Subject: Unmanned firefighting helicopter, 30 a year

We supply equipment to fire brigades. They need an unmanned tandem-rotor helicopter that can hover beside a high building, 100 m up, and either put water through a window or light the scene for the crews.

For water, it must carry our fire module, which weighs 115 kg with everything that hangs from it. We will make the module's frame to suit your mounts. It delivers water at up to 16 bar through a DN25 coupling and takes 28 V. We want at least 150 L/min from the nose and a jet that carries 12 m. With that load it should hover for 45 minutes. For night work, a searchlight takes the module's place. It must last a whole flight on its own supply and tilt by remote control from 15 to 50 degrees from straight down. Crews must be able to change over without tools.

It travels in a trailer with a bed 4.0 m long, 1.5 m wide and 1.8 m high inside; the blades may come off for the road. Empty, with the searchlight fitted, it may weigh 220 kg at most. It works in spray and soot, in air of up to 30 °C, and lands itself on paved ground at up to 0.5 m/s.

People will stand near it. They must be able to stop the engine from outside the rotors' reach, even if the flight computer hangs. A short circuit in a lamp or a fan must not take the steering with it.

Our own workshop will build it, a general shop for metalwork and plastics. It has no composite lay-up and no gear-cutting or gear-grinding machines. The price should sit in the middle of the market: sound bought components, but no aviation-grade extras.

## Design

**What has to hover**

The heavy case is the water flight. I allow 175 kg for the empty aircraft with its searchlight, but adding up the pieces gives nearer 190 kg, so I size for the worse figure. With the fire module in place of the searchlight and a full tank, 301 kg leave the ground, or 1.48 kN a rotor.

Energy comes first. With rotors of 2.8 m I reckon on 340 N m for both together at 1,150 rpm, which is 41 kW, or 44 kW at the engine. Forty-five minutes take 33 kWh. Batteries at 0.2 kWh/kg would weigh 165 kg, more than the payload. A two-stroke using 0.5 kg/kWh burns 22 kg an hour, and that is what 30 litres weigh. So it is a bought 55 kW liquid-cooled twin.

**Two discs in one trailer**

The masts stand 2,100 mm apart, so the discs overlap by 700 mm. Without overlap there are two ways. Moving the masts 700 mm further apart stretches the aircraft from 3.29 to 3.99 m, which leaves 10 mm in the trailer. Shrinking the rotors to 2.1 m raises the hover power by a third, to about 55 kW, and the drive delivers only 51 kW.

Overlap means that the rotors must never lose step. A blade can reach the other disc only within acos(1050/1400) = 41° of the centreline. I phase the rotors 68.6° apart, so two blades never share a spot. A shaft with bevel gears holds that phase. The belt from the engine joins ahead of the split, through two sprag freewheels, so the rotors stay linked when the engine stops.

**From crank to mast**

The engine gives 80 N m at 6,500 rpm. A toothed belt at 64:34 and gears at 3:1 bring 80 × 1.88 × 3 × 0.93 = 420 N m to the rotors at peak. I rate the drive at 370 N m continuous, against the 340 N m needed.

The belt pulls with 2.6 kN. Hung on the crank, that pull would drag the engine over on its rubber mounts. The small pulley therefore runs on its own pin in the frame, and only torque passes the clutch's rubber coupling. At the pin's root, 59 mm from the belt's middle, 2,600 N × 59 mm on 30 mm diameter gives 58 MPa in steady pull; the weld there still needs a fatigue sum.

Spiral bevel gears would run more quietly, but the workshop cannot cut them. I use straight teeth of module 4, milled and case-hardened. Shims set their contact. Both gearboxes are the same; turned end for end, they make the masts counter-rotate.

**Rotor heads**

Two blades on a teetering hub need no flapping or lag hinges. A 1.7 kg blade with its centre about 0.7 m out pulls 1.7 × 0.7 × 120² = 17 kN. With the grip I take 20 kN, carried by a roller thrust bearing on a hardened spindle. From that pull alone its thinnest neck, 13.6 mm, sees 138 MPa; the nut's preload, the blade's bending and fatigue must be added before release. The blades come from a blade maker in balanced pairs, since we have no lay-up.

Three servos move each swashplate. I allow 500 N a rod on a 26 mm arm, which is 13 N m against 15 N m rated. The aircraft pitches by the difference between the two collectives, so 3° of lengthwise cyclic is enough. The flight computer holds a disc's whole tilt to 5°: 3° on top of the full 5° sideways would make 5.8°, and the teeter stops touch at 5.5°.

**Frame, skin and legs**

The load path is a welded truss of 25 and 20 mm square S355 tube, sawn, jig-drilled and TIG-welded. A load-bearing shell would need lay-up or many formed frames, and would have to be cut open for vents, fans and service. The skin therefore carries only itself and a few lights and switches: 2 mm ASA, vacuum-formed over plugs and routed. Thirty sets a year pay for plugs but not for injection moulds. ASA grows more than steel, so the long panels end 3 mm short of their seams.

The gear cases, hubs and grips are machined from aluminium billet, which needs no patterns. The searchlight's hanger and the walls of its case are laser-cut and folded; the shelves are cut flat.

The legs are plain 45 × 3 mm aluminium tubes, splayed 30° and without dampers. That is light and cheap, but it makes a soft landing a duty of the autopilot.

**Water or light**

Two 25 mm square rails run under the belly, and a payload hangs on them by four 10 mm ball-lock pins. The module's 1,130 N bends each rail between its bolts at x −560 and 181 mm. That gives 71 N m on 1,160 mm³ at a pin's hole, or 61 MPa hanging still; landing shocks and gusts are yet to be reckoned in.

Water passes a motorised ball valve, which takes 4 s a stroke to spare the hose, and then a 30 mm lance under the front disc. The nozzle's 10 mm bore is 240 mm long, which costs about a quarter of the ideal flow: 200 L/min remain at 16 bar. The jet pushes back with 3.33 kg/s × 42.4 m/s = 141 N, or under 3° of tilt.

The searchlight has its own 1.5 kWh battery, good for 2.5 hours at 600 W. A seventh servo tilts it. The bell and lens need about 5 N m of its 15.

**Heat, wires and stopping**

A loaded hover puts about 29 kW into the coolant. Two bought radiators with fans give off 32 kW in air at 30 °C, through openings in the roof.

Apart from the starter's, the supply branches start at one power board under a hood with sealed cable entries, and every branch has its own fuse, each rotor servo included. Looms follow the lower tubes through grommets in the leg bulkheads; coolant hoses link the engine and the radiators. The belly's stop button and a radio stop receiver lie in series with one relay, which cuts ignition and fuel without the flight computer. The servos stay powered.

**Putting it together**

The truss comes first, then shelves, belly, rails and legs. The centre shaft goes in with the endless belt already over its pulley, because the rear hanger closes the belt's way. Engine, small pulley, firewall and tank follow. The drive tubes and gearboxes come next, and a jig sets the rotors' phase before the couplings close. Heads, lance, radiators and skin follow; nozzle, blades and searchlight come last. Two bolts release each blade for the road, and a door in the tail cowl opens the rear bay.

**Check against the brief**

- 115 kg payload: missed so far. As drawn it takes 340 of 370 N m, and the changes below must fit into the rest. The blade loading is 0.11, so little is left for gusts. The blades need a wider chord, sized for gusts; that takes power and pulls harder on the grips.
- 45 minutes: about 60 by calculation; to be tested.
- Hover at 100 m: to be tested, radio link included.
- 150 L/min: met by calculation, 200 at 16 bar. The 12 m jet is to be tested in the downwash.
- Searchlight: tilt and running time met, 10 to 55° and 2.5 hours, where a full tank hovers the lighter aircraft, 212 kg, for about (301/212)^1.5 = 1.7 hours; only its tilting servo draws on the aircraft's supply. The nose spotlight hangs close under its plate, 52 mm above the lens's upper edge at 50°; 189 mm lower, it would shade the beam beyond about 40°. At 55° the gap is down to 16 mm, so the tilt ends there.
- Change without tools: met, by four ball-lock pins, a keyed plug and a hose coupling.
- DN25, 16 bar and 28 V: met but for the current; coupling, valve and the hose between them are bought for 40 bar, the lance's 1.6 mm wall under its thread sees 1.6 × 25 / 3.2 = 13 MPa, and the payload's plug is fused at 7.5 A. The buyer must still say what the module draws.
- Workshop: met; the blades are bought and the gear teeth milled.
- Trailer: met, at 3.29 × 1.31 × 1.46 m without blades.
- 220 kg: met as drawn, at 175 kg budgeted and about 190 kg by the pieces; some 30 kg are left for the parts still to come.
- Air at 30 °C: as drawn, the radiators have a tenth to spare, but the wider blades and added weight also heat the coolant, so cooling must be worked out again; the engine's power in such air is to be tested. Spray and soot are to be tested.
- Landing at 0.5 m/s: I expect the legs to yield at about 0.75 m/s if all four touch together and the rotors still carry the weight; to be tested. Two legs alone would yield at 0.75/√2 = 0.53 m/s, and one sooner, so the tubes must first be sized for a tilted landing.
- Independent stop: missed once its own radio link is lost; until then it works without the flight computer. There is no rotor brake, so the blades run on for a while. A switch on each skid must let a lost link cut the engine, and a new brake grip the drive shaft, only while both skids bear weight, so that one stuck switch does neither in flight.
- Short circuits: met for lamps and fans. A servo that fails by itself still costs control of its swashplate. Each rotor servo must become a twin: two motors, separately driven and fused, on one output, which either can work alone with the other dead.
- Price: not costed; a costing must be set against the market before release.

At full teeter a blade's axis passes about 40 mm over the roof, and at full pitch the trailing edge takes some 25 mm of that. The masts must grow by as much as a blade can bend down, plus what the wider chord takes, and the pylons' ringing be worked out again.

Some other weak spots stay open. The pylons should ring at 27 to 30 Hz, between once and twice a turn (19 and 38 Hz), which a shake test must confirm. The dry lance, 1.22 m beyond its last support, comes out at about 15 Hz, not far below the rotors' 19 Hz, and needs the same test. So does the nose spotlight: brackets 213 mm long would sway at about 17 Hz, and on its 24 mm ones the thin plate above still lets it move. If they swing, the lance needs a support further forward and the plate a stiffener. The milled gear teeth need a life test, and the ASA skin a heat test near flames.

**Gusts, servos and coasting blades**

Wider blades, taller masts, twin servos, skid switches, the shaft brake and legs sized for a tilted landing aren't yet in the model that follows. All of them hold up its release. Their weight and the wider blades' drag must go into the hover sum again.

design.py (build123d, millimetres) builds the pieces and their assembly, and ends with product, the parts list, where each made piece names the folder of its shop programs. Its other words: bodies: what moves as one, the first standing still; joins: how the copies of a body hold; joints: a tree, each at 0 in the pose drawn; stops: copies that meet at the end of a range; loops: pins that close a linkage; couples: gears, screws, belts and cables; cables: drawn only; order: each copy with the way it comes from, and how far; show: about six seconds of the product at work; bends: pressed aside as the other moves; yearly: how many are made in a year; spec: the ratings, loads, sizes and flows of such a product; drives: what moves each axis; tools: tool points with their payload; balances: it walks, flies, swims or balances. Part 1 of 6:

FILE: design.py
"""Tandem-rotor firefighting helicopter with hose lance and lighting pod. The nose points to -x, the left side is -y."""
import math
from collections import defaultdict
from contextlib import contextmanager
from functools import cache

from build123d import *


def sin(degrees):
    return math.sin(math.radians(degrees))


def cos(degrees):
    return math.cos(math.radians(degrees))


def tan(degrees):
    return math.tan(math.radians(degrees))


def circle(radius, count, start=0):
    return [(radius * cos(start + 360 * k / count), radius * sin(start + 360 * k / count)) for k in range(count)]


def ring_profile(bore, outside, width, edge=0.5):
    return [(bore, 0, edge), (outside, 0, edge), (outside, width, edge), (bore, width, edge)]


# ---------------------------------------------------------------- main sizes

NOSE, TAIL = -1, 1
SIDES = (-1, 1)
MAST_X, SHAFT_Z, SWASH_Z, HUB_Z, ROTOR_R = 1050, 1050, 1247, 1410, 1400
UP, DOWN, AFT, AHEAD, RIGHT, LEFT = (0, 0, 1), (0, 0, -1), (1, 0, 0), (-1, 0, 0), (0, 1, 0), (0, -1, 0)
CLEARANCE = {3: 3.4, 4: 4.5, 5: 5.5, 6: 6.6, 8: 9, 10: 11}
COARSE = {3: 0.5, 4: 0.7, 5: 0.8, 6: 1, 8: 1.25, 10: 1.5, 12: 1.75}
RED, GREY, BLACK, ORANGE, PALE = "#d8283a paint", "#6f7378 paint", "#1d2026 paint", "#e0553a paint", "#eee6e0 paint"
ANODISED, LINING = "black anodised", "#2a2a2c plastic"  # the lining is the unpainted inside of the shell
# Heads of the standard screws, across and high; nuts across flats and high.
HEADS = {"ISO4762": {4: (7, 4), 5: (8.5, 5), 6: (10, 6), 8: (13, 8), 10: (16, 10)}, "ISO7380": {4: (7.6, 2.2), 5: (9.5, 2.75), 6: (10.5, 3.3), 8: (14, 4.4)},
         "ISO7045": {3: (5.6, 2.4), 6: (12, 4.6)}, "TAPPING": {3.5: (6.6, 2.9), 4.2: (8, 3.5)}}
NUTS = {"ISO7040": {5: (8, 4.7, 6.2), 6: (10, 5.2, 7), 8: (13, 6.8, 9.2), 10: (16, 8.4, 11.4), 12: (18, 10.8, 14.4)}, "ISO4035": {6: (10, 3, 3)}}
WASHERS = {8: (8.4, 16, 1.6), 12: (13, 24, 2.5)}
WIDE_WASHER = (8.4, 24, 2)  # ISO 7093
SHOULDER_SCREWS = {10: (8, 13, 16, 7), 12: (10, 16, 18, 9), 16: (12, 18, 24, 11)}  # ISO 7379 by shoulder: thread and its length, head across and high
CLINCH_HOLE = 5.4  # of an M4 clinch nut

# ---------------------------------------------------------------- shell

SHELL_WALL = 2
BELLY_Z, BELT_Z, SHOULDER_Z, PYLON_Z = 660, 865, 1110, 1355
HALF_BEAM, SIDE_LEAN, BELLY_DRAFT, ROOF_FALL, BILGE_R, BILGE_START = 258, 6, 3, 3, 80, 8
SEAM_X, SEAM_LAND, SEAM_GAP, LAND_DRAFT = 1085, 17, 0.5, 1.5
END_GAP, FLOOR_SLOT = 3, 6  # panels and belly grow 2.7 at each end against the truss in 30 K
# Deck stations from the middle outward: x, crown, how far the side runs on upward, how far the roof runs on outward.
DECK = [(0, 1270, 105, 170), (620, 1270, 105, 170), (800, 1274, 104, 168), (865, 1279, 102, 162), (900, 1292, 100, 150), (930, 1321, 97, 135),
        (960, 1357, 94, 124), (990, 1381, 92, 118), (1030, 1388, 90, 114), (1065, 1386, 90, 112), (1200, 1386, 90, 112)]
DECK_STATIONS = range(-1160, 1161, 20)
# Waterlines of the cowls and pans: height (of the pans: girth from the flat bottom), tip of the nose, tip of the tail.
COWL = [(800, 1468, 1258), (865, 1450, 1252), (955, 1408, 1239), (1060, 1342, 1219), (1160, 1272, 1195), (1245, 1207, 1169), (1310, 1161, 1147), (1355, 1140, 1131), (1380, 1130, 1122)]
PAN = [(0, 1185, 1130), (17, 1238, 1152), (50, 1324, 1188), (84, 1386, 1215), (110, 1417, 1231), (155, 1439, 1243), (210, 1447, 1249), (240, 1450, 1252), (290, 1455, 1257)]
FULLNESS = {NOSE: 0.57, TAIL: 0.8}  # 0.55 is an ellipse in plan, 1 nearly square
BILGE_Z = BELLY_Z + BILGE_R * cos(BILGE_START)
BILGE_Y = HALF_BEAM - (BELT_Z - BILGE_Z) * tan(BELLY_DRAFT) - BILGE_R / cos(BELLY_DRAFT)
VENT_X, VENT_Z, VENT_SIZE, VENT_R = 692, 915, (380, 354), 32
OVAL_X, OVAL_Z, OVAL_SIZE = -232, 810, (490, 146)
INTAKE_X, INTAKE_Z, INTAKE_SIZE = -65, 850, (240, 128)
OUTLET_X, OUTLET_Z, OUTLET_SIZE = -430, 803, (90, 120)
HATCH_X, HATCH_SIZE, HATCH_R, HATCH_Z, HATCH_LEAN = (-357, 120), (410, 364), 30, 1221, 57.5
POST_X, POST_Z, POST_D, GROMMET_HOLE, GROMMET_LIP = (-935, -385, 385, 935), 1102, 12, 14, 3
BOW_X, BOW_LEG, ROOF_SCREW_Y = (-582, -122, 345, 585), 10, (22, 140)  # bows carry the roof, and both panels are screwed to each
# Pairs of tabs lock the belt seam: one rises from the belly behind the panel, the other hangs from the panel behind the belly
TAB_X, TAB_SIZE, TAB_SHEET, TAB_GAP = {-1: (-980, 135, 425, 980), 1: (-980, -285, 135, 425, 980)}, (60, 22, 12), 1, 0.2  # wide, glued, free
DOOR_Z, DOOR_HALF, DOOR_R, DOOR_GAP = (930, 1250), (125, 95), 40, 1  # in the tail cowl: sill and head
DOOR_LUG, DOOR_SCREW = (130, 20, 16), (45, 11)  # a lug behind the sill and one behind the head: wide, lap each way, thick; their screws
LEG_HOLE_Z, LEG_HOLE = 700, (55, 55)
RIB_T, RIB_DEEP, RIB_PILOT, RIB_GAP, RIB_SPAN, SEAM_SCREW_X = 25, 15, 14, 0.3, (738, 1340), SEAM_X + 7
COWL_SCREW_Z, PAN_SCREW_Z = (1036, 1209, 1312), (763, 835)
SCREEN_T, SCREEN_GAP, SCREEN_LAP, SCREEN_PITCH, SCREEN_BAR = 0.5, 0.19, 9, 15, 2
LANCE_HOLE, SEAM_HOLE, LIGHT_HOLE = 34, 4, 9
LIGHTS = {NOSE: (918, 0.5), TAIL: (928, 0.1)}  # position lights: height, and how far round the waterline
BEACON_X, BEACON_BOLT_Y, HOSE_AT, HOSE_HOLE = 1112, 70, (-490, 130), 38
STOP_AT, MAIN_SWITCH_AT, LEAD_HOLES = (-740, 0), (645, -35), ((-815, 0), (120, 0), (640, 35))

# ---------------------------------------------------------------- truss and landing gear

TUBE, TUBE_WALL, TOP_WALL, STRUT, STRUT_WALL, POST_WALL = 25, 1.2, 1.5, 20, 1, 2
TRUSS_Y, FLOOR_Z, TOP_Z, TRUSS_END = 165, 662, 1110, 1097
BOW_Y = TRUSS_Y + TUBE / 2 + 0.1
SILL_Z = FLOOR_Z + TUBE
LOW_Z, HIGH_Z, STRUT_HIGH, CROSS_LENGTH = FLOOR_Z + TUBE / 2, TOP_Z - TUBE / 2, TOP_Z - TUBE - SILL_Z, 2 * TRUSS_Y - TUBE
LEG_X, VEE_FOOT, VEE_RUN, MID_FOOT, MID_RUN = 680, 18, 240, 16, 374
BELT_X, HANGER_OFF, HANGER_BOLT_Y = 135, 46, 36
BELT_STAY_Y, BELT_STAY_RUN = 125, 2 * HANGER_OFF  # two stays prop the front hanger's tube, so that the pulleys stay parallel under the belt's pull
RAIL_Y, RAIL_BOLT_X, SHELF_BOLT_X = 95, (-1010, -900, -560, BELT_X + HANGER_OFF, 605), (900, 1010)
ENGINE_FOOT_X, ENGINE_FOOT_Y, STRAP_X = (-300, 8), 100, (345, 515)
BAY_X = (606, 820)  # the braced bays of the upper deck
BRACE_SPAN = (CROSS_LENGTH - 60, BAY_X[1] - BAY_X[0] - TUBE)
DECK_BOLT_X = (-5, 75)  # from the mast toward the middle
END_FOOT, END_RUN = 1062, 59  # a strut between the deck bolts; with it the pylons ring at 27 to 30 Hz, between once (19) and twice (38) a turn
RADIATOR_X, RADIATOR_FOOT = (-357, 70), 110
IDLER_Y, IDLER_Z, FIREWALL_SCREW_Z, RIB_SCREW_Z = -71, 925, (715, 980), (770, 985)
SLEEVE_D, SLEEVE_HOLE, SLEEVE_WALL = {6: 10, 8: 12, 10: 14}, {6: 10.2, 8: 12.1, 10: 14}, 1.5  # crush sleeves where bolts cross a tube
RIVET_NUT_HOLE, ACCESS_HOLE, PILOT, POST_PILOT = 11, 10, {3.5: 2.8, 4.2: 3.3}, 3.5
TRACK_Y, SKID_D, SKID_WALL, SKID_END, SKID_BEND_X, SKID_R, SKID_ANGLE, SKID_TOE = 625, 50, 2, 880, -855, 150, 55, 40
TAIL_CAP, LUG_AT, LUG_SIZE, LUG_T, LUG_HOLE = (4, 60), 55, (42, 36), 4, 18  # the skid's slanted tail: its length below and above; the tie-down lug of a rear leg
LEG_D, LEG_WALL, LEG_SPLAY, LEG_LENGTH, LEG_BOLT, LEG_BOLT_HOLE = 45, 3, 30, 895, 850, 8.2  # lengths from the skid's axis
SOCKET_D, SOCKET_WALL, SOCKET_LENGTH, BULKHEAD_T = 55, 4.8, 90, 4
# Two gussets brace each socket fore and aft: thickness, angle from the bulkhead, length on the socket, heights on the longeron
GUSSET_T, GUSSET_ANGLE, GUSSET_ROOT, GUSSET_TIP_Z = 3, 50, 60, (FLOOR_Z, SILL_Z - 2)
LOOM_Y, LOOM_Z, LOOM_HOLE = 120, 707.5, 44
SADDLE_T, SADDLE_LENGTH, SADDLE_CHEEK, SADDLE_BOLT = 2.5, 110, 11, 40  # a U, into which the skid goes from below
SADDLE_R, COPE_D, LEG_START = SKID_D / 2 + 0.2, SKID_D + 2 * SADDLE_T + 0.6, 12
COUPLING_AT, COUPLING_Z = (-40, 50), (70, 150)  # the hose's coupling is parked on the right front leg while no fire module hangs on the rails
LANCE_Y, LANCE_Z, LANCE_D, TAB_T, TAB_HOLE, VALVE_BOLT = 120, 1030, 30, 3, 34, 26

# ---------------------------------------------------------------- gearboxes; heights from the drive shaft's axis, +x toward the middle of the aircraft

BEVEL_MODULE, PINION_TEETH, CROWN_TEETH, BEVEL_FACE, BEVEL_BACKLASH = 4, 14, 42, 22, 0.24
ADDENDUM, DEDENDUM, CONE_LENGTH = 0.8 * BEVEL_MODULE, BEVEL_MODULE, BEVEL_MODULE * math.hypot(PINION_TEETH, CROWN_TEETH) / 2
FRONT_AZIMUTH = 48.5
AZIMUTH = {NOSE: FRONT_AZIMUTH, TAIL: 8 * 360 / CROWN_TEETH - FRONT_AZIMUTH}
SHAFT_TURN = -(FRONT_AZIMUTH - 5.5 * 360 / CROWN_TEETH) * CROWN_TEETH / PINION_TEETH
CASE_D, CASE_BORE, CASE_RIM, CASE_TOP, CASE_FLOOR, CASE_BOTTOM, CASE_FACE, CASE_PAD = 186, 178, 206, 50, -38, -58, 110, 100
TOWER_BOLTS, CARTRIDGE_BOLTS = circle(96, 6, 30), circle(39.5, 4, 45)
SIGHT_D, DRAIN_D, PAD_HALF, SHIM = 16, 12, 32, 0.5  # a shim behind each bevel gear sets backlash and contact
FITTINGS = {"Drain plug": (-14, -31, DRAIN_D), "Sight glass": (13, -16, SIGHT_D), "Breather": (10, 23, 8), "Speed pickup": (-10, 27, 8)}  # on the case's pad: x, z, thread
PICKUP_SPOT = 20  # the pickup looks at the heels of the crown's teeth; its spot face runs into the rim
DECK_Z, DECK_T = TOP_Z - SHAFT_Z, 8
MAST_D, LIFT_BEARING_Z, LOW_BEARING_Z, MAST_TOP = 30, 95, -53, 409
MAST_BORE, CARTRIDGE_SEAT, CASE_BOSS = (14, 100), 64, 64
TEETER_Z, TEETER_PIN, TEETER_FLATS, TEETER_RANGE = 1435, 12, 26, 6
LIFT_TOP, LIFT_SEAT = LIFT_BEARING_Z + 27, 71.96
MAST_GROOVE, TOWER_GROOVE = (LIFT_TOP, LIFT_TOP + 1.6), (LIFT_BEARING_Z - 2.65, LIFT_BEARING_Z)  # circlips hold both rings of the lift bearing against their shoulders
MAST_KEY, SHAFT_KEY = (10, 8, 36, 5), (6, 6, 25, 3.5)  # DIN 6885: wide, high, long, depth in the shaft
MAST_KEY_Z, SHAFT_KEY_AT, CROWN_HUB = 19, 14, (-4, 39)
MAST = [(0, LOW_BEARING_Z), (25.01, LOW_BEARING_Z, 1), (25.01, -38), (28, -38), (28, -16), (30, -15), (30, CROWN_HUB[0]), (27.6, CROWN_HUB[0]), (27.6, -1), (32.03, -1, 0.5),
        (32.03, CROWN_HUB[1] + SHIM), (42, CROWN_HUB[1] + SHIM, 0.5), (42, LIFT_BEARING_Z, 0.5), (35.01, LIFT_BEARING_Z),
        (35.01, MAST_GROOVE[0]), (33, MAST_GROOVE[0]), (33, MAST_GROOVE[1]), (35.01, MAST_GROOVE[1]), (35.01, 137, 1), (MAST_D - 0.02, 137), (MAST_D - 0.02, MAST_TOP, 4), (0, MAST_TOP)]
TOWER = [(CASE_BORE - 8, 42, 0.5), (CASE_BORE - 0.06, 42, 0.8), (CASE_BORE - 0.06, 44.5), (174.8, 44.5), (174.8, 47.15), (CASE_BORE - 0.06, 47.15), (CASE_BORE - 0.06, CASE_TOP), (CASE_RIM, CASE_TOP, 0.5),
         (CASE_RIM, DECK_Z, 0.5), (83, DECK_Z), (83, 134, 1), (62, 134, 0.6), (62, LIFT_TOP), (LIFT_SEAT, LIFT_TOP),
         (LIFT_SEAT, TOWER_GROOVE[1]), (75, TOWER_GROOVE[1]), (75, TOWER_GROOVE[0]), (LIFT_SEAT, TOWER_GROOVE[0]), (LIFT_SEAT, 87), (73, 86), (73, 54, 0.5), (CASE_BORE - 8, 54)]
PINION_BEARING_X, PINION_END, SEAT_6205 = (89, 124), 139, 51.98
CUP_SEAT, CONE_WIDE, TAPER_WIDE, CUP_WIDE = 51.96, 15, 16.25, 13  # two 30205 taper roller bearings stand back to back; their spacer is lapped to set the preload
CARTRIDGE = [(CUP_SEAT, PINION_BEARING_X[0], 0.6), (63.96, PINION_BEARING_X[0], 0.8), (63.96, 102), (60.8, 102), (60.8, 104.65), (63.96, 104.65), (63.96, CASE_FACE), (92, CASE_FACE, 0.5), (92, CASE_FACE + 8, 0.5),
             (62, CASE_FACE + 8), (62, 150, 0.8), (CUP_SEAT, 150, 0.6), (CUP_SEAT, PINION_END - TAPER_WIDE), (45, PINION_END - TAPER_WIDE), (45, PINION_BEARING_X[0] + TAPER_WIDE), (CUP_SEAT, PINION_BEARING_X[0] + TAPER_WIDE)]
CASE_UNDER, CASE_RIM_T, LOOSE_6205, LOW_FLOAT = CASE_FLOOR - 6, 18, 52.02, 0.2  # the mast's lower bearing floats in its seat
CASE_BLANK = [(0, CASE_BOTTOM), (CASE_BOSS, CASE_BOTTOM, 0.5), (CASE_BOSS, CASE_UNDER), (238, CASE_UNDER), (238, CASE_TOP), (CASE_BORE, CASE_TOP, 0.8), (CASE_BORE, CASE_FLOOR), (LOOSE_6205, CASE_FLOOR, 0.6),
              (LOOSE_6205, LOW_BEARING_Z - LOW_FLOAT), (44, LOW_BEARING_Z - LOW_FLOAT), (44, LOW_BEARING_Z - 1.5), (0, LOW_BEARING_Z - 1.5)]
YOKE_SEAT, YOKE_FACE, YOKE_EAR, COUPLING_R, DISC_T, DISC_HOLE, SEAL_LAND, YOKE_WASHER = 29, 52, 8, 30, 1.5, 6.2, 32, 4
YOKE = [(22, 0, 0.5), (SEAL_LAND, 0, 1), (SEAL_LAND, 14), (42, 19), (42, YOKE_FACE - YOKE_EAR), (78, YOKE_FACE - YOKE_EAR), (78, YOKE_FACE), (48, YOKE_FACE), (44, YOKE_FACE - 2), (35, YOKE_FACE - 2, 0.4), (35, YOKE_SEAT), (22, YOKE_SEAT, 0.5)]


def shaft_end(z, way=1):
    """The outline of a shaft's end from the yoke's seat outward: keyed seat, relief and M16 x 1.5."""
    return [(d, z + way * s, *c) for d, s, *c in ((21.99, 0), (21.99, 28, 0.5), (13.6, 28), (13.6, 30.5), (16, 30.5, 1), (16, YOKE_FACE - 1, 1), (0, YOKE_FACE - 1))]


# ---------------------------------------------------------------- swashplates and servos

SERVO_Z, SERVO_ARM, PUSH_R, SERVO_RANGE = 1177, 26, 70, 45
COLLECTIVE, SIDE_CYCLIC, LONG_CYCLIC = (-2, 15), 5, 3  # the flight computer's limits, with 5 for a disc's whole tilt; a tandem pitches by the difference of its collectives, and the disc stays inside the teeter stop
SERVOS = ((0, 1), (120, -1), (240, 1))  # angle round the mast, and the side to which the case lies
SERVO_SIZE, SERVO_HIGH, SERVO_FACE = (40, 72, 66), 20, 24  # wide, high, deep; case above the output; its face from the push rod's plane
SERVO_BOLTS = [(x, y) for x in (-14.5, 14.5) for y in (14, -40)]
BRACKET_T, BRACKET_BOLTS = 3, [(-13, 3), (13, 3)]
ROD_END, BALL_HALF, BALL_D, ROD_D, STUD_LENGTH, ARM_HEX = 30, 7, 12.7, 10, 12, 10
TRACKING, FINE_PITCH, ROD_FLATS = 7, 0.75, (8, 12)  # a pitch rod has a coarse and a fine stud with jam nuts: one turn at its flats sets the blade by a quarter of a degree
PITCH_R, TURNING_UP, LUG, LUG_THREAD = 55, 24, 14, 13
SCISSOR_ARM, SCISSOR_LINK, SCISSOR_HALF, SCISSOR_T, SCISSOR_PIN, SCISSOR_BUSH = 35, 66, 10, 7, 5, (7, 8)  # the short arm keeps the turning knee clear of the pylon's rim
DRIVER_D, DRIVER_R, DRIVER_Z, ANCHOR_R, ANCHOR_Z, ANCHOR_BALL_R = 44, 32, 1337, 52, 1172, 64
DRIVER_FLATS, DRIVER_HOLE = 40, 5.1  # a bolt through the mast sets the driver's height and phase
ANCHOR_BOLTS = [(56, -15), (56, 15)]
TURNING_RING = [(46.94, -13, 0.5), (55.01, -13, 0.5), (55.01, -8.65), (52, -8.65), (52, -6.5), (55.01, -6.5), (55.01, 6.5), (61, 6.5), (61, 17), (132, 17), (132, 31), (50, 31, 0.5), (50, 16), (43, 12), (43, 9), (46.94, 9)]
FIXED_RING = [(74, -9), (150, -9), (150, 11.5), (79.98, 11.5, 0.5), (79.98, 9.15), (83.5, 9.15), (83.5, 6.5), (79.98, 6.5), (79.98, -6.5), (74, -6.5)]
FIXED_RING_D = 92

# ---------------------------------------------------------------- rotor heads and blades; lengths along a grip from the hub's face

PRECONE, PITCH = 2, 6
HUB_FACE, HUB_HALF, HUB_CHEEK, WINDOW_HALF = 48, 22, 28, 19.3
STOP_D, STOP_HIGH, STOP_TOUCH = 38, 55, 5.5  # the hub meets its elastomer stop beyond full cyclic; at the end of its range a blade's tip is 40 over the roof
HUB_BOSS, SPINDLE_D, BUSH_SEAT, BLADE_HOLES = (40, 18), 20, 18, (16, 10)
WINDOW_END = (STOP_D / 2 + (TEETER_Z - HUB_Z + HUB_HALF) * sin(STOP_TOUCH)) / cos(STOP_TOUCH)
SPINDLE_SHOULDER, SPINDLE_FILLET = 4.3, 1.5  # the raceway runs into its shoulder by a hardened and ground fillet
SPINDLE = [(0, -24), (20, -24, 1.2), (20, -3, 0.8), (17.6, -3), (17.6, 0), (32, 0, 0.4), (32, SPINDLE_SHOULDER, 0.4), (19.99, SPINDLE_SHOULDER), (19.99, 60, 0.4), (13.6, 60), (13.6, 62.5), (16, 62.5, 1), (16, 82, 1), (0, 82)]
SPINDLE_FLATS, THRUST_SEAT, BOLT_SHOULDER = 27, 46, 50  # a blade and its grip pull with 20 kN at 1150 rpm
THRUST_WIDE, THRUST_BORE, COLLAR_END = 11, 42.2, 65  # an 81105; the collar backs its whole race, and shuts its grease in with an O-ring
COLLAR_GROOVE = (59.5, 62.15)
THRUST_COLLAR = [(20.03, THRUST_SEAT + 1, 0.4), (24.97, THRUST_SEAT + 1, 0.5), (24.97, THRUST_SEAT + THRUST_WIDE), (41.9, THRUST_SEAT + THRUST_WIDE, 0.5), (41.9, COLLAR_GROOVE[0]), (38.9, COLLAR_GROOVE[0]),
                 (38.9, COLLAR_GROOVE[1]), (41.9, COLLAR_GROOVE[1]), (41.9, COLLAR_END, 0.5), (16.2, COLLAR_END, 0.3), (16.2, 60), (20.03, 60)]
BLADE_BOLT_AT, DRAG_BOLT_AT, FORK_R = 124, 99, 24.5
GRIP_END = BLADE_BOLT_AT + FORK_R
GRIP = [(25.96, 4.5, 0.5), (54, 4.5, 1.5), (54, 56), (56, 64), (56, GRIP_END + 0.5), (THRUST_BORE, GRIP_END + 0.5), (THRUST_BORE, THRUST_SEAT), (21, THRUST_SEAT), (21, THRUST_SEAT - 2), (25.96, THRUST_SEAT - 2)]
GRIP_FLAT, FORK_FLAT, FORK_START, NEEDLE_AT, NEEDLE_WIDE = 25, BOLT_SHOULDER / 2 + 0.25, 78, (6, 28), 16
HORN_SEAT, HORN_END, HORN_BOLT_AT, HORN_T, HORN_R = 23.5, 41, (15, 34), 14, 58  # the rod end's bolt lies along the span, so pitch only turns its ball
BLADE_START, ROOT_T, CHORD, NOSE_Y, FOIL_T, EDGE_T = 132, 22, 135, 34, 16.2, 1.6
# Blade sections: radius, leading edge, start and end of the flat, trailing edge, thickness, thickness of the trailing edge.
BLADE_ROOT = [(205, 27, 24, -24, -27, ROOT_T, 14), (235, 28, 16, -18, -38, 21.2, 9), (275, 31, 5, -11, -68, 18.8, 4.4), (315, 33.5, -4, -8, -95, 16.8, 2.1), (345, NOSE_Y, -6, -8, NOSE_Y - CHORD, FOIL_T, EDGE_T)]
BLADE_TIP = [(1290, *BLADE_ROOT[-1][1:]), (1330, NOSE_Y, -5, -7, -97, 15.8, EDGE_T), (1360, NOSE_Y, -2, -4, -87, 14.5, EDGE_T), (1382, 33.5, 2, 0, -73, 12.8, EDGE_T), (ROTOR_R, 32, 7, 5, -52, 10, EDGE_T)]

# ---------------------------------------------------------------- engine, belt and drive shaft

CRANK_Z, MOUNT_HIGH, ENGINE_FOOT_T = 800, 25, 12
PORT_X, PORT_Z, PORT_Y, PORT_BOLT, PIPE_Y, PIPE_BEND, FILTER_AT = -40, 905, -78, 40, -214, 46, (-60, 855)
ENGINE_FRONT, PLUG_LEAN, TAILPIPE_END = -372, 55, 275  # the spark plugs lean out from under the drive shaft; the tailpipe ends outside the skin
STAY_X, STAY_T, STAY_Y, STAY_BOLT = ENGINE_FRONT - 4, 2, (55, -110), 14  # a leaf carries the silencer on the engine, and gives as the pipe grows
INLET_Y, INLET_BORE, INLET_BOLT, THROTTLE_Y, THROTTLE_RANGE, FILTER_Y = 78, 44, 26, 102, 80, 118
BELT_PITCH, BELT_WIDE, BELT_T, PULLEY_WIDE, SMALL_TEETH, LARGE_TEETH, IDLER_D = 8, 50, 2.6, 54, 34, 64, 60
GROOVE_R, GROOVE_DEEP, GROOVE_EDGE = 2.6, 3.6, 0.8  # the round groove of an HTD 8M pulley, ISO 13050
PULLEY_BOLTS, FLANGE_T, FLANGE_D = circle(30, 4, 45), 1.5, 98
SMALL_D, LARGE_D = (teeth * BELT_PITCH / math.pi - 1.37 for teeth in (SMALL_TEETH, LARGE_TEETH))
CLUTCH_FACE, CRANK_NOSE, COUPLING_LENGTH = BELT_X - PULLEY_WIDE / 2 - FLANGE_T, (36, 72), 24
# The small pulley runs in two bearings on a pin of the truss, which takes the belt's pull of 2.6 kN. Only torque passes the clutch's rubber coupling, so the engine is free on its mounts.
PILOT_WIDE, PILOT_D, PILOT_ROOT, PILOT_SEAT, SPIGOT, BRIDGE_T, BRIDGE_HIGH, BRIDGE_HOLE = 12, 25, 30, 46.95, 5, 20, 64, 30.2  # the outer rings turn, and stay tight in the warm pulley
SMALL_PULLEY = [(PILOT_SEAT, 0, 0.5), (SMALL_D, 0, 0.5), (SMALL_D, PULLEY_WIDE, 0.5), (PILOT_SEAT, PULLEY_WIDE, 0.5), (PILOT_SEAT, PULLEY_WIDE - PILOT_WIDE), (42, PULLEY_WIDE - PILOT_WIDE),
                (42, SPIGOT + PILOT_WIDE), (PILOT_SEAT, SPIGOT + PILOT_WIDE)]
PILOT_PIN = [(0, -83.5), (PILOT_D - 0.02, -83.5, 1.5), (PILOT_D - 0.02, -30), (PILOT_ROOT, -27.5), (PILOT_ROOT, BRIDGE_T + 2, 0.5), (0, BRIDGE_T + 2)]
FREEWHEEL_BORE, FREEWHEEL_RACE, FREEWHEEL_D, FREEWHEEL_WIDE = 40, 56, 80, 22
FREEWHEEL_SEAT = FREEWHEEL_D - 0.03
FREEWHEEL_KEY, PULLEY_KEY = (12, 8, 40, 5), (10, 6, 40, 3)  # DIN 6885-1 and -3, for the keyways of a CSK40PP
CLIP_GROOVES = ((-FREEWHEEL_WIDE - 2.65, -FREEWHEEL_WIDE), (FREEWHEEL_WIDE, FREEWHEEL_WIDE + 2.65))
LARGE_PULLEY = [(FREEWHEEL_SEAT, -27, 0.6), (LARGE_D, -27, 0.5), (LARGE_D, 27, 0.5), (FREEWHEEL_SEAT, 27, 0.6),
                *[corner for low, high in CLIP_GROOVES[::-1] for corner in ((FREEWHEEL_SEAT, high), (83.5, high), (83.5, low), (FREEWHEEL_SEAT, low))]]
PULLEY_WEB, WEB_HOLE = (98, 146, 10), 16  # hub, rim, thickness
CENTRE_BEARING, CENTRE_END, HANGER_T = 38, 53, 22
CENTRE_SHAFT = [*shaft_end(-CENTRE_END, -1)[:0:-1], (21.99, 0.3 - CENTRE_END), (25.01, 0.3 - CENTRE_END, 0.5), (25.01, 0.1 - FREEWHEEL_WIDE), (FREEWHEEL_BORE + 0.01, 0.1 - FREEWHEEL_WIDE, 0.5),
                (FREEWHEEL_BORE + 0.01, FREEWHEEL_WIDE), (47, FREEWHEEL_WIDE), (47, FREEWHEEL_WIDE + 4, 0.5), (33, FREEWHEEL_WIDE + 4), (33, CENTRE_BEARING),
                (25.01, CENTRE_BEARING), (25.01, CENTRE_END - 0.3, 0.5), (21.99, CENTRE_END - 0.3), *shaft_end(CENTRE_END)[1:]]
FREEWHEEL_SPACER = [(25.1, -CENTRE_BEARING, 0.4), (33, -CENTRE_BEARING, 0.4), (33, -FREEWHEEL_WIDE - 6), (47, -FREEWHEEL_WIDE - 6, 1), (47, -FREEWHEEL_WIDE, 0.4), (25.1, -FREEWHEEL_WIDE, 0.4)]
DRIVE_TUBE, TUBE_YOKE_LENGTH, HANGER_HOLE = (35, 1.5), 26, 45
TUBE_YOKE = [(26, 2, 0.4), (44, 2), (48, 0), (78, 0), (78, YOKE_EAR), (40, YOKE_EAR), (35, 14), (35, TUBE_YOKE_LENGTH), (31.9, TUBE_YOKE_LENGTH), (31.9, 42, 0.8), (26, 42, 0.4)]
# The faces of the discs toward each drive tube: from the gearbox's, to the centre shaft's.
TUBE_ENDS = {end: (end * (MAST_X - PINION_END - YOKE_FACE - DISC_T), BELT_X + end * (CENTRE_END + YOKE_FACE + DISC_T)) for end in SIDES}
PAD_T, FILLER_HOLE, PUMP_HOLE = 3, 38, 50
TANK_X, TANK_Y, TANK_Z, TANK_R, TANK_WALL, FILLER_AT, PUMP_AT = (242, 590), 147, (SILL_Z + PAD_T, 1000), 14, 3.5, (286, -95), (430, 85)  # 30 litres
SUMP_X, SUMP_Y, SUMP_Z = (STRAP_X[0] + TUBE / 2 + PAD_T, STRAP_X[1] - TUBE / 2 - PAD_T), 120, FLOOR_Z + 6  # it keys the tank between two cross tubes
STRAP_WIDE, STRAP_T, STRAP_PLATE, FIREWALL_T = 25, 1.2, 3, 0.5
# Each fan draws 0.45 m3/s through its core, which gives off 16 kW with coolant at 90 and air at 30 deg C; a loaded hover puts 29 kW into the coolant.
RADIATOR_Z, CORE, CORE_UP, FAN_D = TOP_Z + 1 + MOUNT_HIGH, (360, 250, 50), 8, 240
CORE_TOP = CORE_UP + CORE[2]
COOLANT_HOSE, RETURN_SLANT = 26, 20  # hose of 19 bore; the return enters the crankcase on a slant

# ---------------------------------------------------------------- lance, rails, camera and lighting pod

LANCE_WALL, LANCE_TIP, LANCE_THREAD, FERRULE_LENGTH, NOZZLE_TIP, VALVE_X = 2.5, -1775, 20, 50, -2040, -540
JET_D, GASKET_T, GASKET_ROOM = 10, 3, 2.5  # the jet gives 160 L/min at 10 bar and 200 at 16
VALVE_FACE = TAB_T - BAY_X[0]
LANCE_LENGTH = VALVE_FACE + LANCE_THREAD - LANCE_TIP
FERRULE = [(30, 0), (36, 0, 1), (36, 40), (30, FERRULE_LENGTH), (22.4, FERRULE_LENGTH, 0.4), (22.4, FERRULE_LENGTH - 3), (22, FERRULE_LENGTH - 3), (22, 31), (20.5, 31),
           (20.5, LANCE_THREAD + GASKET_ROOM), (30.4, LANCE_THREAD + GASKET_ROOM), (30.4, LANCE_THREAD), (30, LANCE_THREAD)]
NOZZLE_LENGTH = LANCE_TIP + LANCE_THREAD - FERRULE_LENGTH - NOZZLE_TIP
NOZZLE = [(16, -15), (22, -15, 1), (22, -3, 0.8), (19.6, -3), (19.6, 0), (26, 0), (26, 14), (21, 24), (21, NOZZLE_LENGTH - 60), (27, NOZZLE_LENGTH - 25), (27, NOZZLE_LENGTH, 2), (JET_D, NOZZLE_LENGTH), (JET_D, -5)]
RAIL_X, RAIL_WALL, RAIL_Z = (-1030, 675), 2, BELLY_Z - TUBE
POD_PIN_X, POD_PIN_HOLE, RADAR_X, RADAR_SCREW = (-140, 60), 10.1, 605, 60
PLATE_T, PLATE_X, GIMBAL_AT, GIMBAL_BOLTS = 3, (-1030, -845), (-990, 0, 505), circle(24, 4, 45)
SPOT_X, SPOT_Z, SPOT_HALF, SPOT_BOLT_Y, SPOT_T = -873, 604, 108, (40, 66), 4  # close under its plate, so that it stays above the searchlight's beam
POD_X, POD_Z, POD_SIZE, POD_T, POD_WALL, POD_EDGE = -22, 323, (300, 400, 450), 2, 2, 28
HANGER_Z, HANGER_X, HANGER_SHEET, POST_TUBE = 612, (-165, 85), 4, (14, 3)
POD_POSTS, POD_PLUG_BOLTS = [(x, y) for x in (-91, 73) for y in (-75, 75)], [(-6, -18), (-6, 18)]
POD_SCREWS = [((s * 90, t * POD_SIZE[1] / 2), (0, t, 0)) for s in SIDES for t in SIDES] + [((s * POD_SIZE[0] / 2, t * 80), (s, 0, 0)) for s in SIDES for t in SIDES]
POD_SCREW_Z, PACK_BOLTS, SWITCH_AT, HANDLE_AT = 17, [(s * 90, t * 120) for s in SIDES for t in SIDES], (-78, 142), (-70, -25)
POD_LEADS = ((60, 130), (95, 130))
LAMP_X, LAMP_Z, LAMP_TILT, LAMP_RANGE, LAMP_HALF = -360, 505, 20, (10, 55), 148  # at 55 the lens passes 16 under the nose spotlight
BELL_R, LENS_SCREWS = 4, circle(1, 6, 30)
ARM_Y, ARM_T, ARM_BOLTS, PIVOT_HOLE, PIVOT_SHOULDER = 152, 4, ((132, 350), (132, 495)), 14, (12, 10)
BELL, BELL_T, BELL_BOLTS, LENS_Z = [(100, -110), (138, -110), (163, -232), (171, -241), (200, -342), (200, -364)], 1.5, circle(116, 6), -355

# ---------------------------------------------------------------- electrics

SHELF_X, SHELF_Y, SHELF_T = (840, 1098), 112, 2
BOARD_X, BOARD_SIZE, BOARD_CORNER, BOARD_T, BOARD_LIFT, STANDOFF_HOLE = 1035, (110, 160), 3, 1.6, 10, 4.2
BOARD_HOLES = [(s * (BOARD_SIZE[0] / 2 - 5), t * (BOARD_SIZE[1] / 2 - 5)) for s in SIDES for t in SIDES]
# Boxes on the shelves: place, size, and their screws.
BOXES = {"Flight computer": ((-942, 0), (58, 110, 34), [(0, -40), (0, 40)]), "Radio": ((-866, 0), (40, 96, 26), [(0, -36), (0, 36)]), "Stop receiver": ((-864, 80), (40, 52, 22), [(0, -18), (0, 18)]),
         "Engine controller": ((868, 0), (48, 130, 36), [(0, -50), (0, 50)]), "Buffer battery": ((1015, 0), (150, 140, 110), [(s * 55, t * 45) for s in SIDES for t in SIDES])}

# The board's sockets: two rows for the leads, and between them the flight computer's and the two heavy inlets.
SOCKET_PITCH, SOCKET_ROW = 15, 42
SOCKETS = {name: (side * SOCKET_ROW, SOCKET_PITCH * (4 - k))
           for side, names in ((-1, ("front servo 1", "front servo 2", "front servo 3", "valve", "gimbal", "spotlight", "pod", "nose lights", "tail lights")),
                               (1, ("rear servo 1", "rear servo 2", "rear servo 3", "radio", "stop", "receiver", "engine", "fan 1", "fan 2"))) for k, name in enumerate(names)}
SOCKETS |= {"computer": (0, 56), "battery": (10, -73), "generator": (-10, -73)}
# A hood keeps spray and oil off the board. The leads leave by three sealed entries in its roof: the middle way of each, then the seven round it.
HOOD_SIZE, HOOD_WALL, HOOD_EAR, HOOD_SCREW_Y, ENTRY_PITCH, ENTRY_HOLE = (118, 168, 106), 2.5, 4, 94, 53, 44
ENTRY_WAYS = [(0, 0, 10)] + [(x, y, 7) for x, y in circle(13.5, 7)]
ENTRIES = (("battery", "fan 1", "engine", "pod", "nose lights", "tail lights", None, "fan 2"), ("generator", "stop", "radio", "valve", "gimbal", "spotlight", None, "receiver"),
           (None, "rear servo 2", "rear servo 1", "computer", "front servo 1", "front servo 2", "front servo 3", "rear servo 3"))
LANE_Y, LANE_Z, LANE_PITCH, LANE_TURN = (LOOM_Y, 203), LOOM_Z, 11, (640, 570)  # through the bulkheads, and outside the truss between them


# ---------------------------------------------------------------- modelling helpers

def facing(at, way=UP, x=None):
    """A place whose z axis points the given way."""
    return Location(Plane(Vector(at), x_dir=x, z_dir=Vector(way)) if x else Plane(Vector(at), z_dir=Vector(way)))


def point(place, *local):
    return list((place * Pos(*(local or (0, 0, 0)))).position)


def heading(place, way=UP):
    return list(Vector(point(place, *way)) - place.position)


def chamfered(corners):
    """The points of an outline; a third number at a corner is its chamfer. Outlines of turned pieces are (diameter, z)."""
    plain, points = [Vector(c[0] / 2, c[1]) for c in corners], []
    for k, (here, corner) in enumerate(zip(plain, corners)):
        near = (plain[k - 1], plain[(k + 1) % len(plain)])
        points += [here + (p - here).normalized() * corner[2] for p in near] if len(corner) > 2 else [here]
    return [(p.X, p.Y) for p in points]


def turned(corners):
    """The section of a turned piece, to revolve about z."""
    return Face(Wire.make_polygon([(r, 0, z) for r, z in chamfered(corners)]))


def revolved(corners):
    with BuildPart() as part:
        revolve(turned(corners), Axis.Z)
    return part.part


def outline(corners):
    """A flat face through (x, y) corners; a third number at a corner is its radius."""
    points, parts = [Vector(c[0], c[1]) for c in corners], []
    for k, (here, corner) in enumerate(zip(points, corners)):
        if len(corner) < 3:
            parts.append(here)
            continue
        a, b = (points[k - 1] - here).normalized(), (points[(k + 1) % len(points)] - here).normalized()
        half = a.get_angle(b) / 2
        parts.append(Edge.make_three_point_arc(here + a * corner[2] / tan(half), here + (a + b).normalized() * corner[2] * (1 / sin(half) - 1), here + b * corner[2] / tan(half)))
    face = closed(*parts)
    return face if face.normal_at().Z > 0 else -face


def closed(*parts):
    """A face bounded by curves and corner points, joined by straight lines."""
    ends = [(p @ 0, p @ 1) if isinstance(p, Edge) else (Vector(p), Vector(p)) for p in parts]
    gaps = [(a[1], b[0]) for a, b in zip(ends, ends[1:] + ends[:1])]
    edges = []
    for part, (a, b) in zip(parts, gaps):
        edges += [part] * isinstance(part, Edge) + ([Edge.make_line(a, b)] if (a - b).length > 1e-5 else [])
    return Face(Wire(edges))


def folded(path, thickness, radius):
    """The section of a bent sheet. The path is its one face, with the metal to the left; radius is the inside radius, unless a corner has its own."""
    points, face, back = [Vector(*p[:2]) for p in path], [], []
    for k, here in enumerate(points):
        ways = [(q - p).normalized() for p, q in zip(points[max(k - 1, 0):k + 1], points[max(k, 1):k + 2])]
        normals = [Vector(-w.Y, w.X) for w in ways]
        across = (normals[0] + normals[-1]) * (thickness / (1 + normals[0].dot(normals[-1])))
        turn, inside = ways[0].cross(ways[-1]).Z, (*path[k], radius)[2]
        face.append((here.X, here.Y, inside + thickness * (turn > 0))[:3 if abs(turn) > 1e-6 else 2])
        back.append(((here + across).X, (here + across).Y, inside + thickness * (turn < 0))[:3 if abs(turn) > 1e-6 else 2])
    return outline(face + back[::-1])


def slab(x0, x1, y0, y1, z0, z1):
    return Solid.make_box(abs(x1 - x0), abs(y1 - y0), abs(z1 - z0), Plane((min(x0, x1), min(y0, y1), min(z0, z1))))


def rod(a, b, d):
    a, b = Vector(a), Vector(b)
    return Solid.make_cylinder(d / 2, (b - a).length, Plane(a, z_dir=b - a))


def drill(spots, way, d, depth):
    """Holes from the spots into the face that looks the given way."""
    add([rod(p, Vector(p) - Vector(way) * depth, d) for p in spots], mode=Mode.SUBTRACT)


def tap(spots, way, d, depth, pitch=None):
    """Blind tapped holes: the thread, and the core hole below it."""
    pitch = pitch or COARSE[d]
    drill(spots, way, d, depth)
    drill(spots, way, d - pitch, depth + 2 * pitch)


def box_tube(size, wall):
    with BuildSketch() as section:
        RectangleRounded(size, size, 2 * wall)
        RectangleRounded(size - 2 * wall, size - 2 * wall, wall, mode=Mode.SUBTRACT)
    return section.sketch


def circlip(bore, outside, width, wrap=335):
    with BuildPart() as part:
        revolve(turned([(bore, 0), (outside, 0), (outside, width), (bore, width)]), Axis.Z, wrap)
    return part.part


def grommet(hole, wall, bore):
    return revolved([(bore, -2), (hole + 1, -2, 0.5), (hole + 1, 0), (hole, 0), (hole, wall), (hole + 5, wall), (hole + 5, wall + 2, 0.6), (bore, wall + 2)])


def shoulder_screw(shoulder, length):
    d, run, across, high = SHOULDER_SCREWS[shoulder]
    with BuildPart() as part:
        revolve(turned([(0, -length - run), (d, -length - run, 0.6), (d, -length), (shoulder - 0.04, -length), (shoulder - 0.04, 0), (across, 0), (across, high, 1), (0, high)]), Axis.Z)
        extrude(Pos(0, 0, high) * hexagon(shoulder / 2), -0.55 * high, mode=Mode.SUBTRACT)
    return part.part


def standard_part(name):
    """A screw, nut, washer or O-ring of the parts list, to the sizes of its standard."""
    kind, size = PIECES[name]["bought"].split()
    d, length = (*map(float, size.lstrip("M").split("x")), 0)[:2]
    with BuildPart() as part:
        if kind in HEADS:
            across, high = HEADS[kind][d]
            tip = (0.2 * d, 0.8 * d) if kind == "TAPPING" else (d - 1.2, 0.6)
            revolve(turned([(0, 0), (0, -length), (tip[0], -length), (d, tip[1] - length), (d, 0)]), Axis.Z)
            rim = {"ISO4762": 0.9, "ISO7380": 0.2}.get(kind, 0.45) * high
            top = {"ISO4762": 0.9, "ISO7380": 0.45}.get(kind, 0.6) * across
            crown = Edge.make_three_point_arc((across / 2, 0, rim), (0.27 * across + 0.235 * top, 0, 0.36 * rim + 0.64 * high), (top / 2, 0, high))
            revolve(closed((0, 0, 0), (across / 2, 0, 0), crown, (0, 0, high)), Axis.Z)
            extrude(Pos(0, 0, high) * hexagon(0.8 * d if kind == "ISO4762" else 0.6 * d), -0.55 * high, mode=Mode.SUBTRACT)
        elif kind in NUTS:
            across, body, high = NUTS[kind][d]
            extrude(hexagon(across), body)
            if high > body:
                revolve(turned([(0, body), (0.94 * across, body), (0.8 * across, high), (0, high)]), Axis.Z)
            drill([(0, 0, high)], UP, d, high)
        elif kind == "ISO7089":
            bore, outside, high = WASHERS[d]
            revolve(turned([(bore, 0), (outside, 0), (outside, high), (bore, high)]), Axis.Z)
        elif kind == "ISO4026":
            revolve(turned([(0, 0), (0, -length), (d, -length, 0.6), (d, 0)]), Axis.Z)
            extrude(hexagon(d / 2), -0.39 * length, mode=Mode.SUBTRACT)
        elif kind == "CLINCH":
            revolve(turned([(d, -0.9), (CLINCH_HOLE, -0.9), (CLINCH_HOLE, 0), (7.9, 0), (7.9, 2), (d, 2)]), Axis.Z)
        elif kind == "ORING":
            Torus((d + length) / 2, length / 2)
    return part.part


def hexagon(across):
    return outline(circle(across / 2 / cos(30), 6))


# ---------------------------------------------------------------- the parts list's words

def thread(d, start, end, pitch=None, male=False):
    return {"male": male, "d": d, "pitch": pitch or COARSE[d], "from": list(start), "to": list(end)}


def threads(spots, way, d, depth, pitch=None):
    return [thread(d, p, Vector(p) - Vector(way) * depth, pitch) for p in spots]


def made(material, finish, **more):
    return {"material": material, "finish": finish, **more}


def bought(name, grams, finish="steel", **more):
    return {"bought": name, "grams": grams, "finish": finish, **more}


def shouldered(shoulder, length, grams):
    d, run = SHOULDER_SCREWS[shoulder][:2]
    return bought(f"shoulder screw ISO 7379 {shoulder}x{length}, M{d}, class 12.9", grams, "blackened steel", threads=[thread(d, (0, 0, -length), (0, 0, -length - run), male=True)])


def standard(name, **more):
    return {"bought": name, **more}


# ---------------------------------------------------------------- shell

def side_y(z, wall=0):
    """Half breadth of the flat sides, above and below the belt."""
    lean = SIDE_LEAN if z > BELT_Z else BELLY_DRAFT
    return HALF_BEAM - abs(z - BELT_Z) * tan(lean) - wall / cos(lean)


def faired(rows, at):
    """The values of a table between its rows, on curves that never overshoot them."""
    k = max(i for i in range(len(rows) - 1) if i == 0 or rows[i][0] <= at)
    rates = [[(v - u) / (b[0] - a[0]) for u, v in zip(a[1:], b[1:])] for a, b in zip(rows, rows[1:])]
    slopes = [rates[0], *([2 * p * q / (p + q) if p * q > 0 else 0 for p, q in zip(a, b)] for a, b in zip(rates, rates[1:])), rates[-1]]
    h = rows[k + 1][0] - rows[k][0]
    t = (at - rows[k][0]) / h
    return [(1 + 2 * t) * (1 - t) ** 2 * a + t * (1 - t) ** 2 * h * p + t * t * (3 - 2 * t) * b + t * t * (t - 1) * h * q
            for a, b, p, q in zip(rows[k][1:], rows[k + 1][1:], slopes[k], slopes[k + 1])]


def cubic(poles, t):
    a, b, c, d = map(Vector, poles)
    return a * (1 - t) ** 3 + b * 3 * t * (1 - t) ** 2 + c * 3 * t * t * (1 - t) + d * t ** 3


def inset(poles_at, at, wall, inward, count=10):
    """The section curve of a skin at one station, moved in by the wall's thickness square to the skin."""
    points, ways = [], []
    for t in (k / count for k in range(count + 1)):
        here, way = cubic(poles_at(at), t), (cubic(poles_at(at), t + 1e-4) - cubic(poles_at(at), t - 1e-4)) / 2e-4
        normal = inward.cross(way).normalized()
        slope = (cubic(poles_at(at + 0.5), t) - cubic(poles_at(at - 0.5), t)).dot(normal)
        points.append(here + normal * wall * math.hypot(1, slope))
        ways.append(way / count)
    return Edge.make_spline(points, [ways[0], ways[-1]], parameters=list(range(count + 1)), scale=False)


def shoulder_poles(x):
    crown, up, out = faired(DECK, abs(x))
    y = side_y(SHOULDER_Z)
    return [(x, y, SHOULDER_Z), (x, y - up * sin(SIDE_LEAN), SHOULDER_Z + up * cos(SIDE_LEAN)), (x, out, crown - out * tan(ROOF_FALL)), (x, SEAM_GAP, crown)]


def seam_y(z):
    """Half breadth of the upper shell at the cowl seams."""
    if z <= SHOULDER_Z:
        return HALF_BEAM - (z - BELT_Z) * tan(SIDE_LEAN)
    low, high, poles = 0, 1, shoulder_poles(SEAM_X)
    for _ in range(30):
        t = (low + high) / 2
        low, high = (t, high) if cubic(poles, t).Z < z else (low, t)
    return cubic(poles, t).Y


def waterline_poles(z, y, tip, end, draft=0):
    x, full = SEAM_X + SEAM_LAND, FULLNESS[end]
    y, run = y - SEAM_LAND * tan(draft), full * (tip - x)
    return [(end * x, y, z), (end * (x + run), y - run * tan(draft), z), (end * tip, full * y, z), (end * tip, 0, z)]


def waterline(quarter, back, draft=0):
    """A level section of a cowl or pan: the quarter curve, its mirror image, and straight lands back to x = back."""
    a = quarter @ 0
    y = a.Y + abs(a.X - back) * tan(draft)
    return closed((back, y, a.Z), quarter, quarter.mirror(Plane.XZ).reversed(), (back, -y, a.Z))


@cache
def deck_skin():
    """The right half of the upper fuselage before it is trimmed and its openings are cut."""
    low, sections = BELT_Z + SEAM_GAP, []
    for x in DECK_STATIONS:
        outer, inner = (inset(shoulder_poles, x, wall, Vector(1, 0, 0)) for wall in (0, SHELL_WALL))
        sections.append(closed((x, side_y(low), low), outer, inner.reversed(), (x, side_y(low, SHELL_WALL), low)).outer_wire())
    return Solid.make_loft(sections)


@cache
def cowl_body(end, wall):
    poles_at = lambda z: waterline_poles(z, seam_y(z), faired(COWL, z)[end > 0], end, LAND_DRAFT)
    levels = range(BELT_Z - 35, PYLON_Z + 12, 12)
    return Solid.make_loft([waterline(inset(poles_at, z, wall, Vector(0, 0, -end)), end * (SEAM_X - 20 - wall), LAND_DRAFT).outer_wire() for z in levels])


@cache
def pan_body(end, wall):
    def row(girth):
        angle = min(BILGE_START + math.degrees(girth / BILGE_R), 90 - BELLY_DRAFT)
        beyond = girth - math.radians(angle - BILGE_START) * BILGE_R
        return BILGE_Z - BILGE_R * cos(angle) + beyond * sin(angle), BILGE_Y + BILGE_R * sin(angle) + beyond * cos(angle), faired(PAN, girth)[end > 0], angle

    sections = []
    for girth in range(0, 271, 10):
        (z, y, tip, angle), near = row(girth), row(girth + 1)
        flare, rise = (near[2] - tip) / (near[0] - z), wall * (cos(angle) if girth else 1)
        poles = waterline_poles(z + rise, y - wall * sin(angle), tip + rise * flare - wall * math.hypot(1, flare), end)
        sections.append(waterline(Edge.make_bezier(*poles), end * (SEAM_X - 30 - wall)))
    return Solid.make_loft([s.outer_wire() for s in sections])


def belly_section(wall, top):
    """The cross-section of the belly tray, in y and z."""
    r, floor = BILGE_R - wall, BELLY_Z + wall
    start = math.degrees(math.acos((BILGE_Z - floor) / r))
    arc = Edge.make_three_point_arc(*[(BILGE_Y + r * sin(a), BILGE_Z - r * cos(a)) for a in (start, 45, 90 - BELLY_DRAFT)])
    y = HALF_BEAM + (top - BELT_Z) * tan(BELLY_DRAFT) - wall / cos(BELLY_DRAFT)
    return closed(arc, (y, top), (-y, top), arc.mirror(Plane.YZ).reversed())

def side_openings(side):
    """Vents and engine openings of one side, in x and z."""
    with BuildSketch() as holes:
        with Locations((-VENT_X, VENT_Z), (VENT_X, VENT_Z)):
            RectangleRounded(*VENT_SIZE, VENT_R)
        if side < 0:
            with Locations((OVAL_X, OVAL_Z)):
                SlotOverall(*OVAL_SIZE)
        else:
            with Locations((INTAKE_X, INTAKE_Z)):
                SlotOverall(*INTAKE_SIZE)
            with Locations((OUTLET_X, OUTLET_Z)):
                SlotOverall(OUTLET_SIZE[1], OUTLET_SIZE[0], rotation=90)
    return holes.sketch


def panel_openings(side):
    """The openings as they lie in the leaning side wall."""
    return Pos(0, side * HALF_BEAM, BELT_Z) * Rot(side * SIDE_LEAN, 0, 0) * Pos(0, 0, -BELT_Z) * (Plane.XZ * side_openings(side))


def panel_seat(x, side, off=0):
    """A place on the inside of a side panel, looking out."""
    return facing((x, side * side_y(POST_Z, SHELL_WALL), POST_Z), (0, side * cos(SIDE_LEAN), sin(SIDE_LEAN)), (0, side * sin(SIDE_LEAN), -cos(SIDE_LEAN))) * Pos(0, 0, off)


def roof_openings(side):
    """Over the radiators; they are cut aslant, from their outer edge on the shoulder."""
    with BuildSketch(Plane((0, side * HATCH_SIZE[1] / 2, HATCH_Z), x_dir=AFT, z_dir=(0, side * sin(HATCH_LEAN), cos(HATCH_LEAN)))) as holes:
        with Locations([(x, -side * HATCH_SIZE[1] / 2) for x in HATCH_X]):
            RectangleRounded(*HATCH_SIZE, HATCH_R)
    return holes.sketch


def roof_seats(x, side):
    """The places on the outside of a panel where it is screwed to a bow."""
    curve, seats = Edge.make_bezier(*shoulder_poles(0)), []
    for y in ROOF_SCREW_Y:
        t = min((k / 400 for k in range(401)), key=lambda t: abs((curve @ t).Y - y))
        here, along = curve @ t, curve % t
        seats.append(facing((x, side * here.Y, here.Z), (0, side * along.Z, -along.Y), AFT))
    return seats


def side_panel(side):
    with BuildPart() as part:
        add(deck_skin() if side > 0 else mirror(deck_skin(), Plane.XZ, mode=Mode.PRIVATE))
        add(slab(END_GAP - SEAM_X, SEAM_X - END_GAP, -300, 300, BELLY_Z, PYLON_Z), mode=Mode.INTERSECT)
        extrude(panel_openings(side), 20, both=True, mode=Mode.SUBTRACT)
        add([rod(point(panel_seat(x, side, -2)), point(panel_seat(x, side, 4)), GROMMET_HOLE) for x in POST_X], mode=Mode.SUBTRACT)
        extrude(roof_openings(side), 160, both=True, mode=Mode.SUBTRACT)
        add([rod(point(at, 0, 0, 3), point(at, 0, 0, -5), SEAM_HOLE) for x in BOW_X for at in roof_seats(x, side)], mode=Mode.SUBTRACT)
    return part.part


def make_left_panel():
    return side_panel(-1)


def make_right_panel():
    return side_panel(1)


def seam_seat(end, side, z):
    """A place on the outside of a cowl or pan, on its row of screws."""
    y = (lambda h: seam_y(h) - (SEAM_SCREW_X - SEAM_X) * tan(LAND_DRAFT)) if z > BELT_Z else side_y
    return facing((end * SEAM_SCREW_X, side * y(z), z), (0, side, y(z - 0.5) - y(z + 0.5)), AFT)


def light_seat(end, side):
    z, t = LIGHTS[end]
    at = lambda h, s: cubic(waterline_poles(h, side * seam_y(h), faired(COWL, h)[end > 0], end, side * LAND_DRAFT), s)
    along = (at(z, t + 0.001) - at(z, t - 0.001)).normalized()
    return facing(at(z, t), (at(z + 0.5, t) - at(z - 0.5, t)).cross(along) * side * end, along)


def cover_holes(end, upper):
    """(place, diameter) of the small holes of a cowl or pan."""
    holes = [(seam_seat(end, side, z), SEAM_HOLE) for side in SIDES for z in (COWL_SCREW_Z if upper else PAN_SCREW_Z)]
    if upper:
        holes += [(light_seat(end, side), LIGHT_HOLE) for side in SIDES]
    elif end == TAIL:
        holes += [(facing((BEACON_X, y, BELLY_Z), DOWN), LIGHT_HOLE if y == 0 else CLEARANCE[5]) for y in (-BEACON_BOLT_Y, 0, BEACON_BOLT_Y)]
    return holes


def doorway(gap):
    (sill, head), (wide, narrow), r = DOOR_Z, DOOR_HALF, DOOR_R - gap
    return Plane.YZ.offset(SEAM_X + SEAM_LAND) * outline([(wide - gap, sill + gap, r), (narrow - gap, head - gap, r), (gap - narrow, head - gap, r), (gap - wide, sill + gap, r)])


def door_seats(k):
    """The screw places on the outside of the door, by its sill (0) or its head (1)."""
    y, z = DOOR_SCREW[0], DOOR_Z[k] + (1 - 2 * k) * DOOR_SCREW[1]
    return [facing(*cowl_body(TAIL, 0).find_intersection_points(Axis((1500, side * y, z), AHEAD))[0]) for side in SIDES]


def end_cover(end, upper):
    body, z0, z1 = (cowl_body, BELT_Z + SEAM_GAP, PYLON_Z) if upper else (pan_body, BELLY_Z - 1, BELT_Z - SEAM_GAP)
    with BuildPart() as part:
        add(body(end, 0) & slab(end * (SEAM_X + SEAM_GAP), end * 1500, -300, 300, z0, z1))
        add(body(end, SHELL_WALL), mode=Mode.SUBTRACT)
        add([rod(point(at, 0, 0, 3), point(at, 0, 0, -6), d) for at, d in cover_holes(end, upper)], mode=Mode.SUBTRACT)
        if upper and end == NOSE:
            drill([(-1500, LANCE_Y, LANCE_Z)], AHEAD, LANCE_HOLE, 300)
        elif upper:
            extrude(doorway(0), 200, dir=AFT, mode=Mode.SUBTRACT)
    return part.part


def make_nose_cowl():
    return end_cover(NOSE, True)


def make_tail_cowl():
    return end_cover(TAIL, True)


def make_tail_door():
    with BuildPart() as part:
        extrude(doorway(DOOR_GAP), 200, dir=AFT)
        add(cowl_body(TAIL, 0), mode=Mode.INTERSECT)
        add(cowl_body(TAIL, SHELL_WALL), mode=Mode.SUBTRACT)
        add([rod(point(at, 0, 0, 3), point(at, 0, 0, -6), SEAM_HOLE) for k in (0, 1) for at in door_seats(k)], mode=Mode.SUBTRACT)
    return part.part


def door_lug(k):
    """Lies on the inside of the cowl and the door, across their seam."""
    (wide, lap, thick), z = DOOR_LUG, DOOR_Z[k]
    back = lambda h: faired(COWL, h)[1] - SHELL_WALL - thick
    with BuildPart() as part:
        extrude(Plane.XZ * outline([(back(z - lap), z - lap), (1300, z - lap), (1300, z + lap), (back(z + lap), z + lap)]), wide / 2, both=True)
        add(cowl_body(TAIL, SHELL_WALL + 0.15), mode=Mode.INTERSECT)
        add([rod(at.position, point(at, 0, 0, -2 * thick), PILOT[3.5]) for at in door_seats(k)], mode=Mode.SUBTRACT)
    return part.part


def make_sill_lug():
    return door_lug(0)


def make_head_lug():
    return door_lug(1)


def make_chin_pan():
    return end_cover(NOSE, False)


def make_tail_pan():
    return end_cover(TAIL, False)


def belly_openings(side):
    with BuildSketch() as holes:
        add(side_openings(side))
        with Locations((-LEG_X, LEG_HOLE_Z), (LEG_X, LEG_HOLE_Z)):
            RectangleRounded(*LEG_HOLE, 22)
    return holes.sketch


def floor_holes():
    """The holes in the belly's floor. Those round the rails' bolts are slots, but for the pair in the middle."""
    d = SLEEVE_D[8] + 1
    with BuildSketch() as holes:
        for x in RAIL_BOLT_X + SHELF_BOLT_X:
            with Locations([(x, s * RAIL_Y) for s in SIDES]):
                Circle(d / 2) if x == RAIL_BOLT_X[3] else SlotCenterToCenter(FLOOR_SLOT, d)
        for spots, size in (([HOSE_AT], HOSE_HOLE), ([STOP_AT, MAIN_SWITCH_AT], 22.5), (list(LEAD_HOLES), 14)):
            with Locations(spots):
                Circle(size / 2)
    return holes.sketch
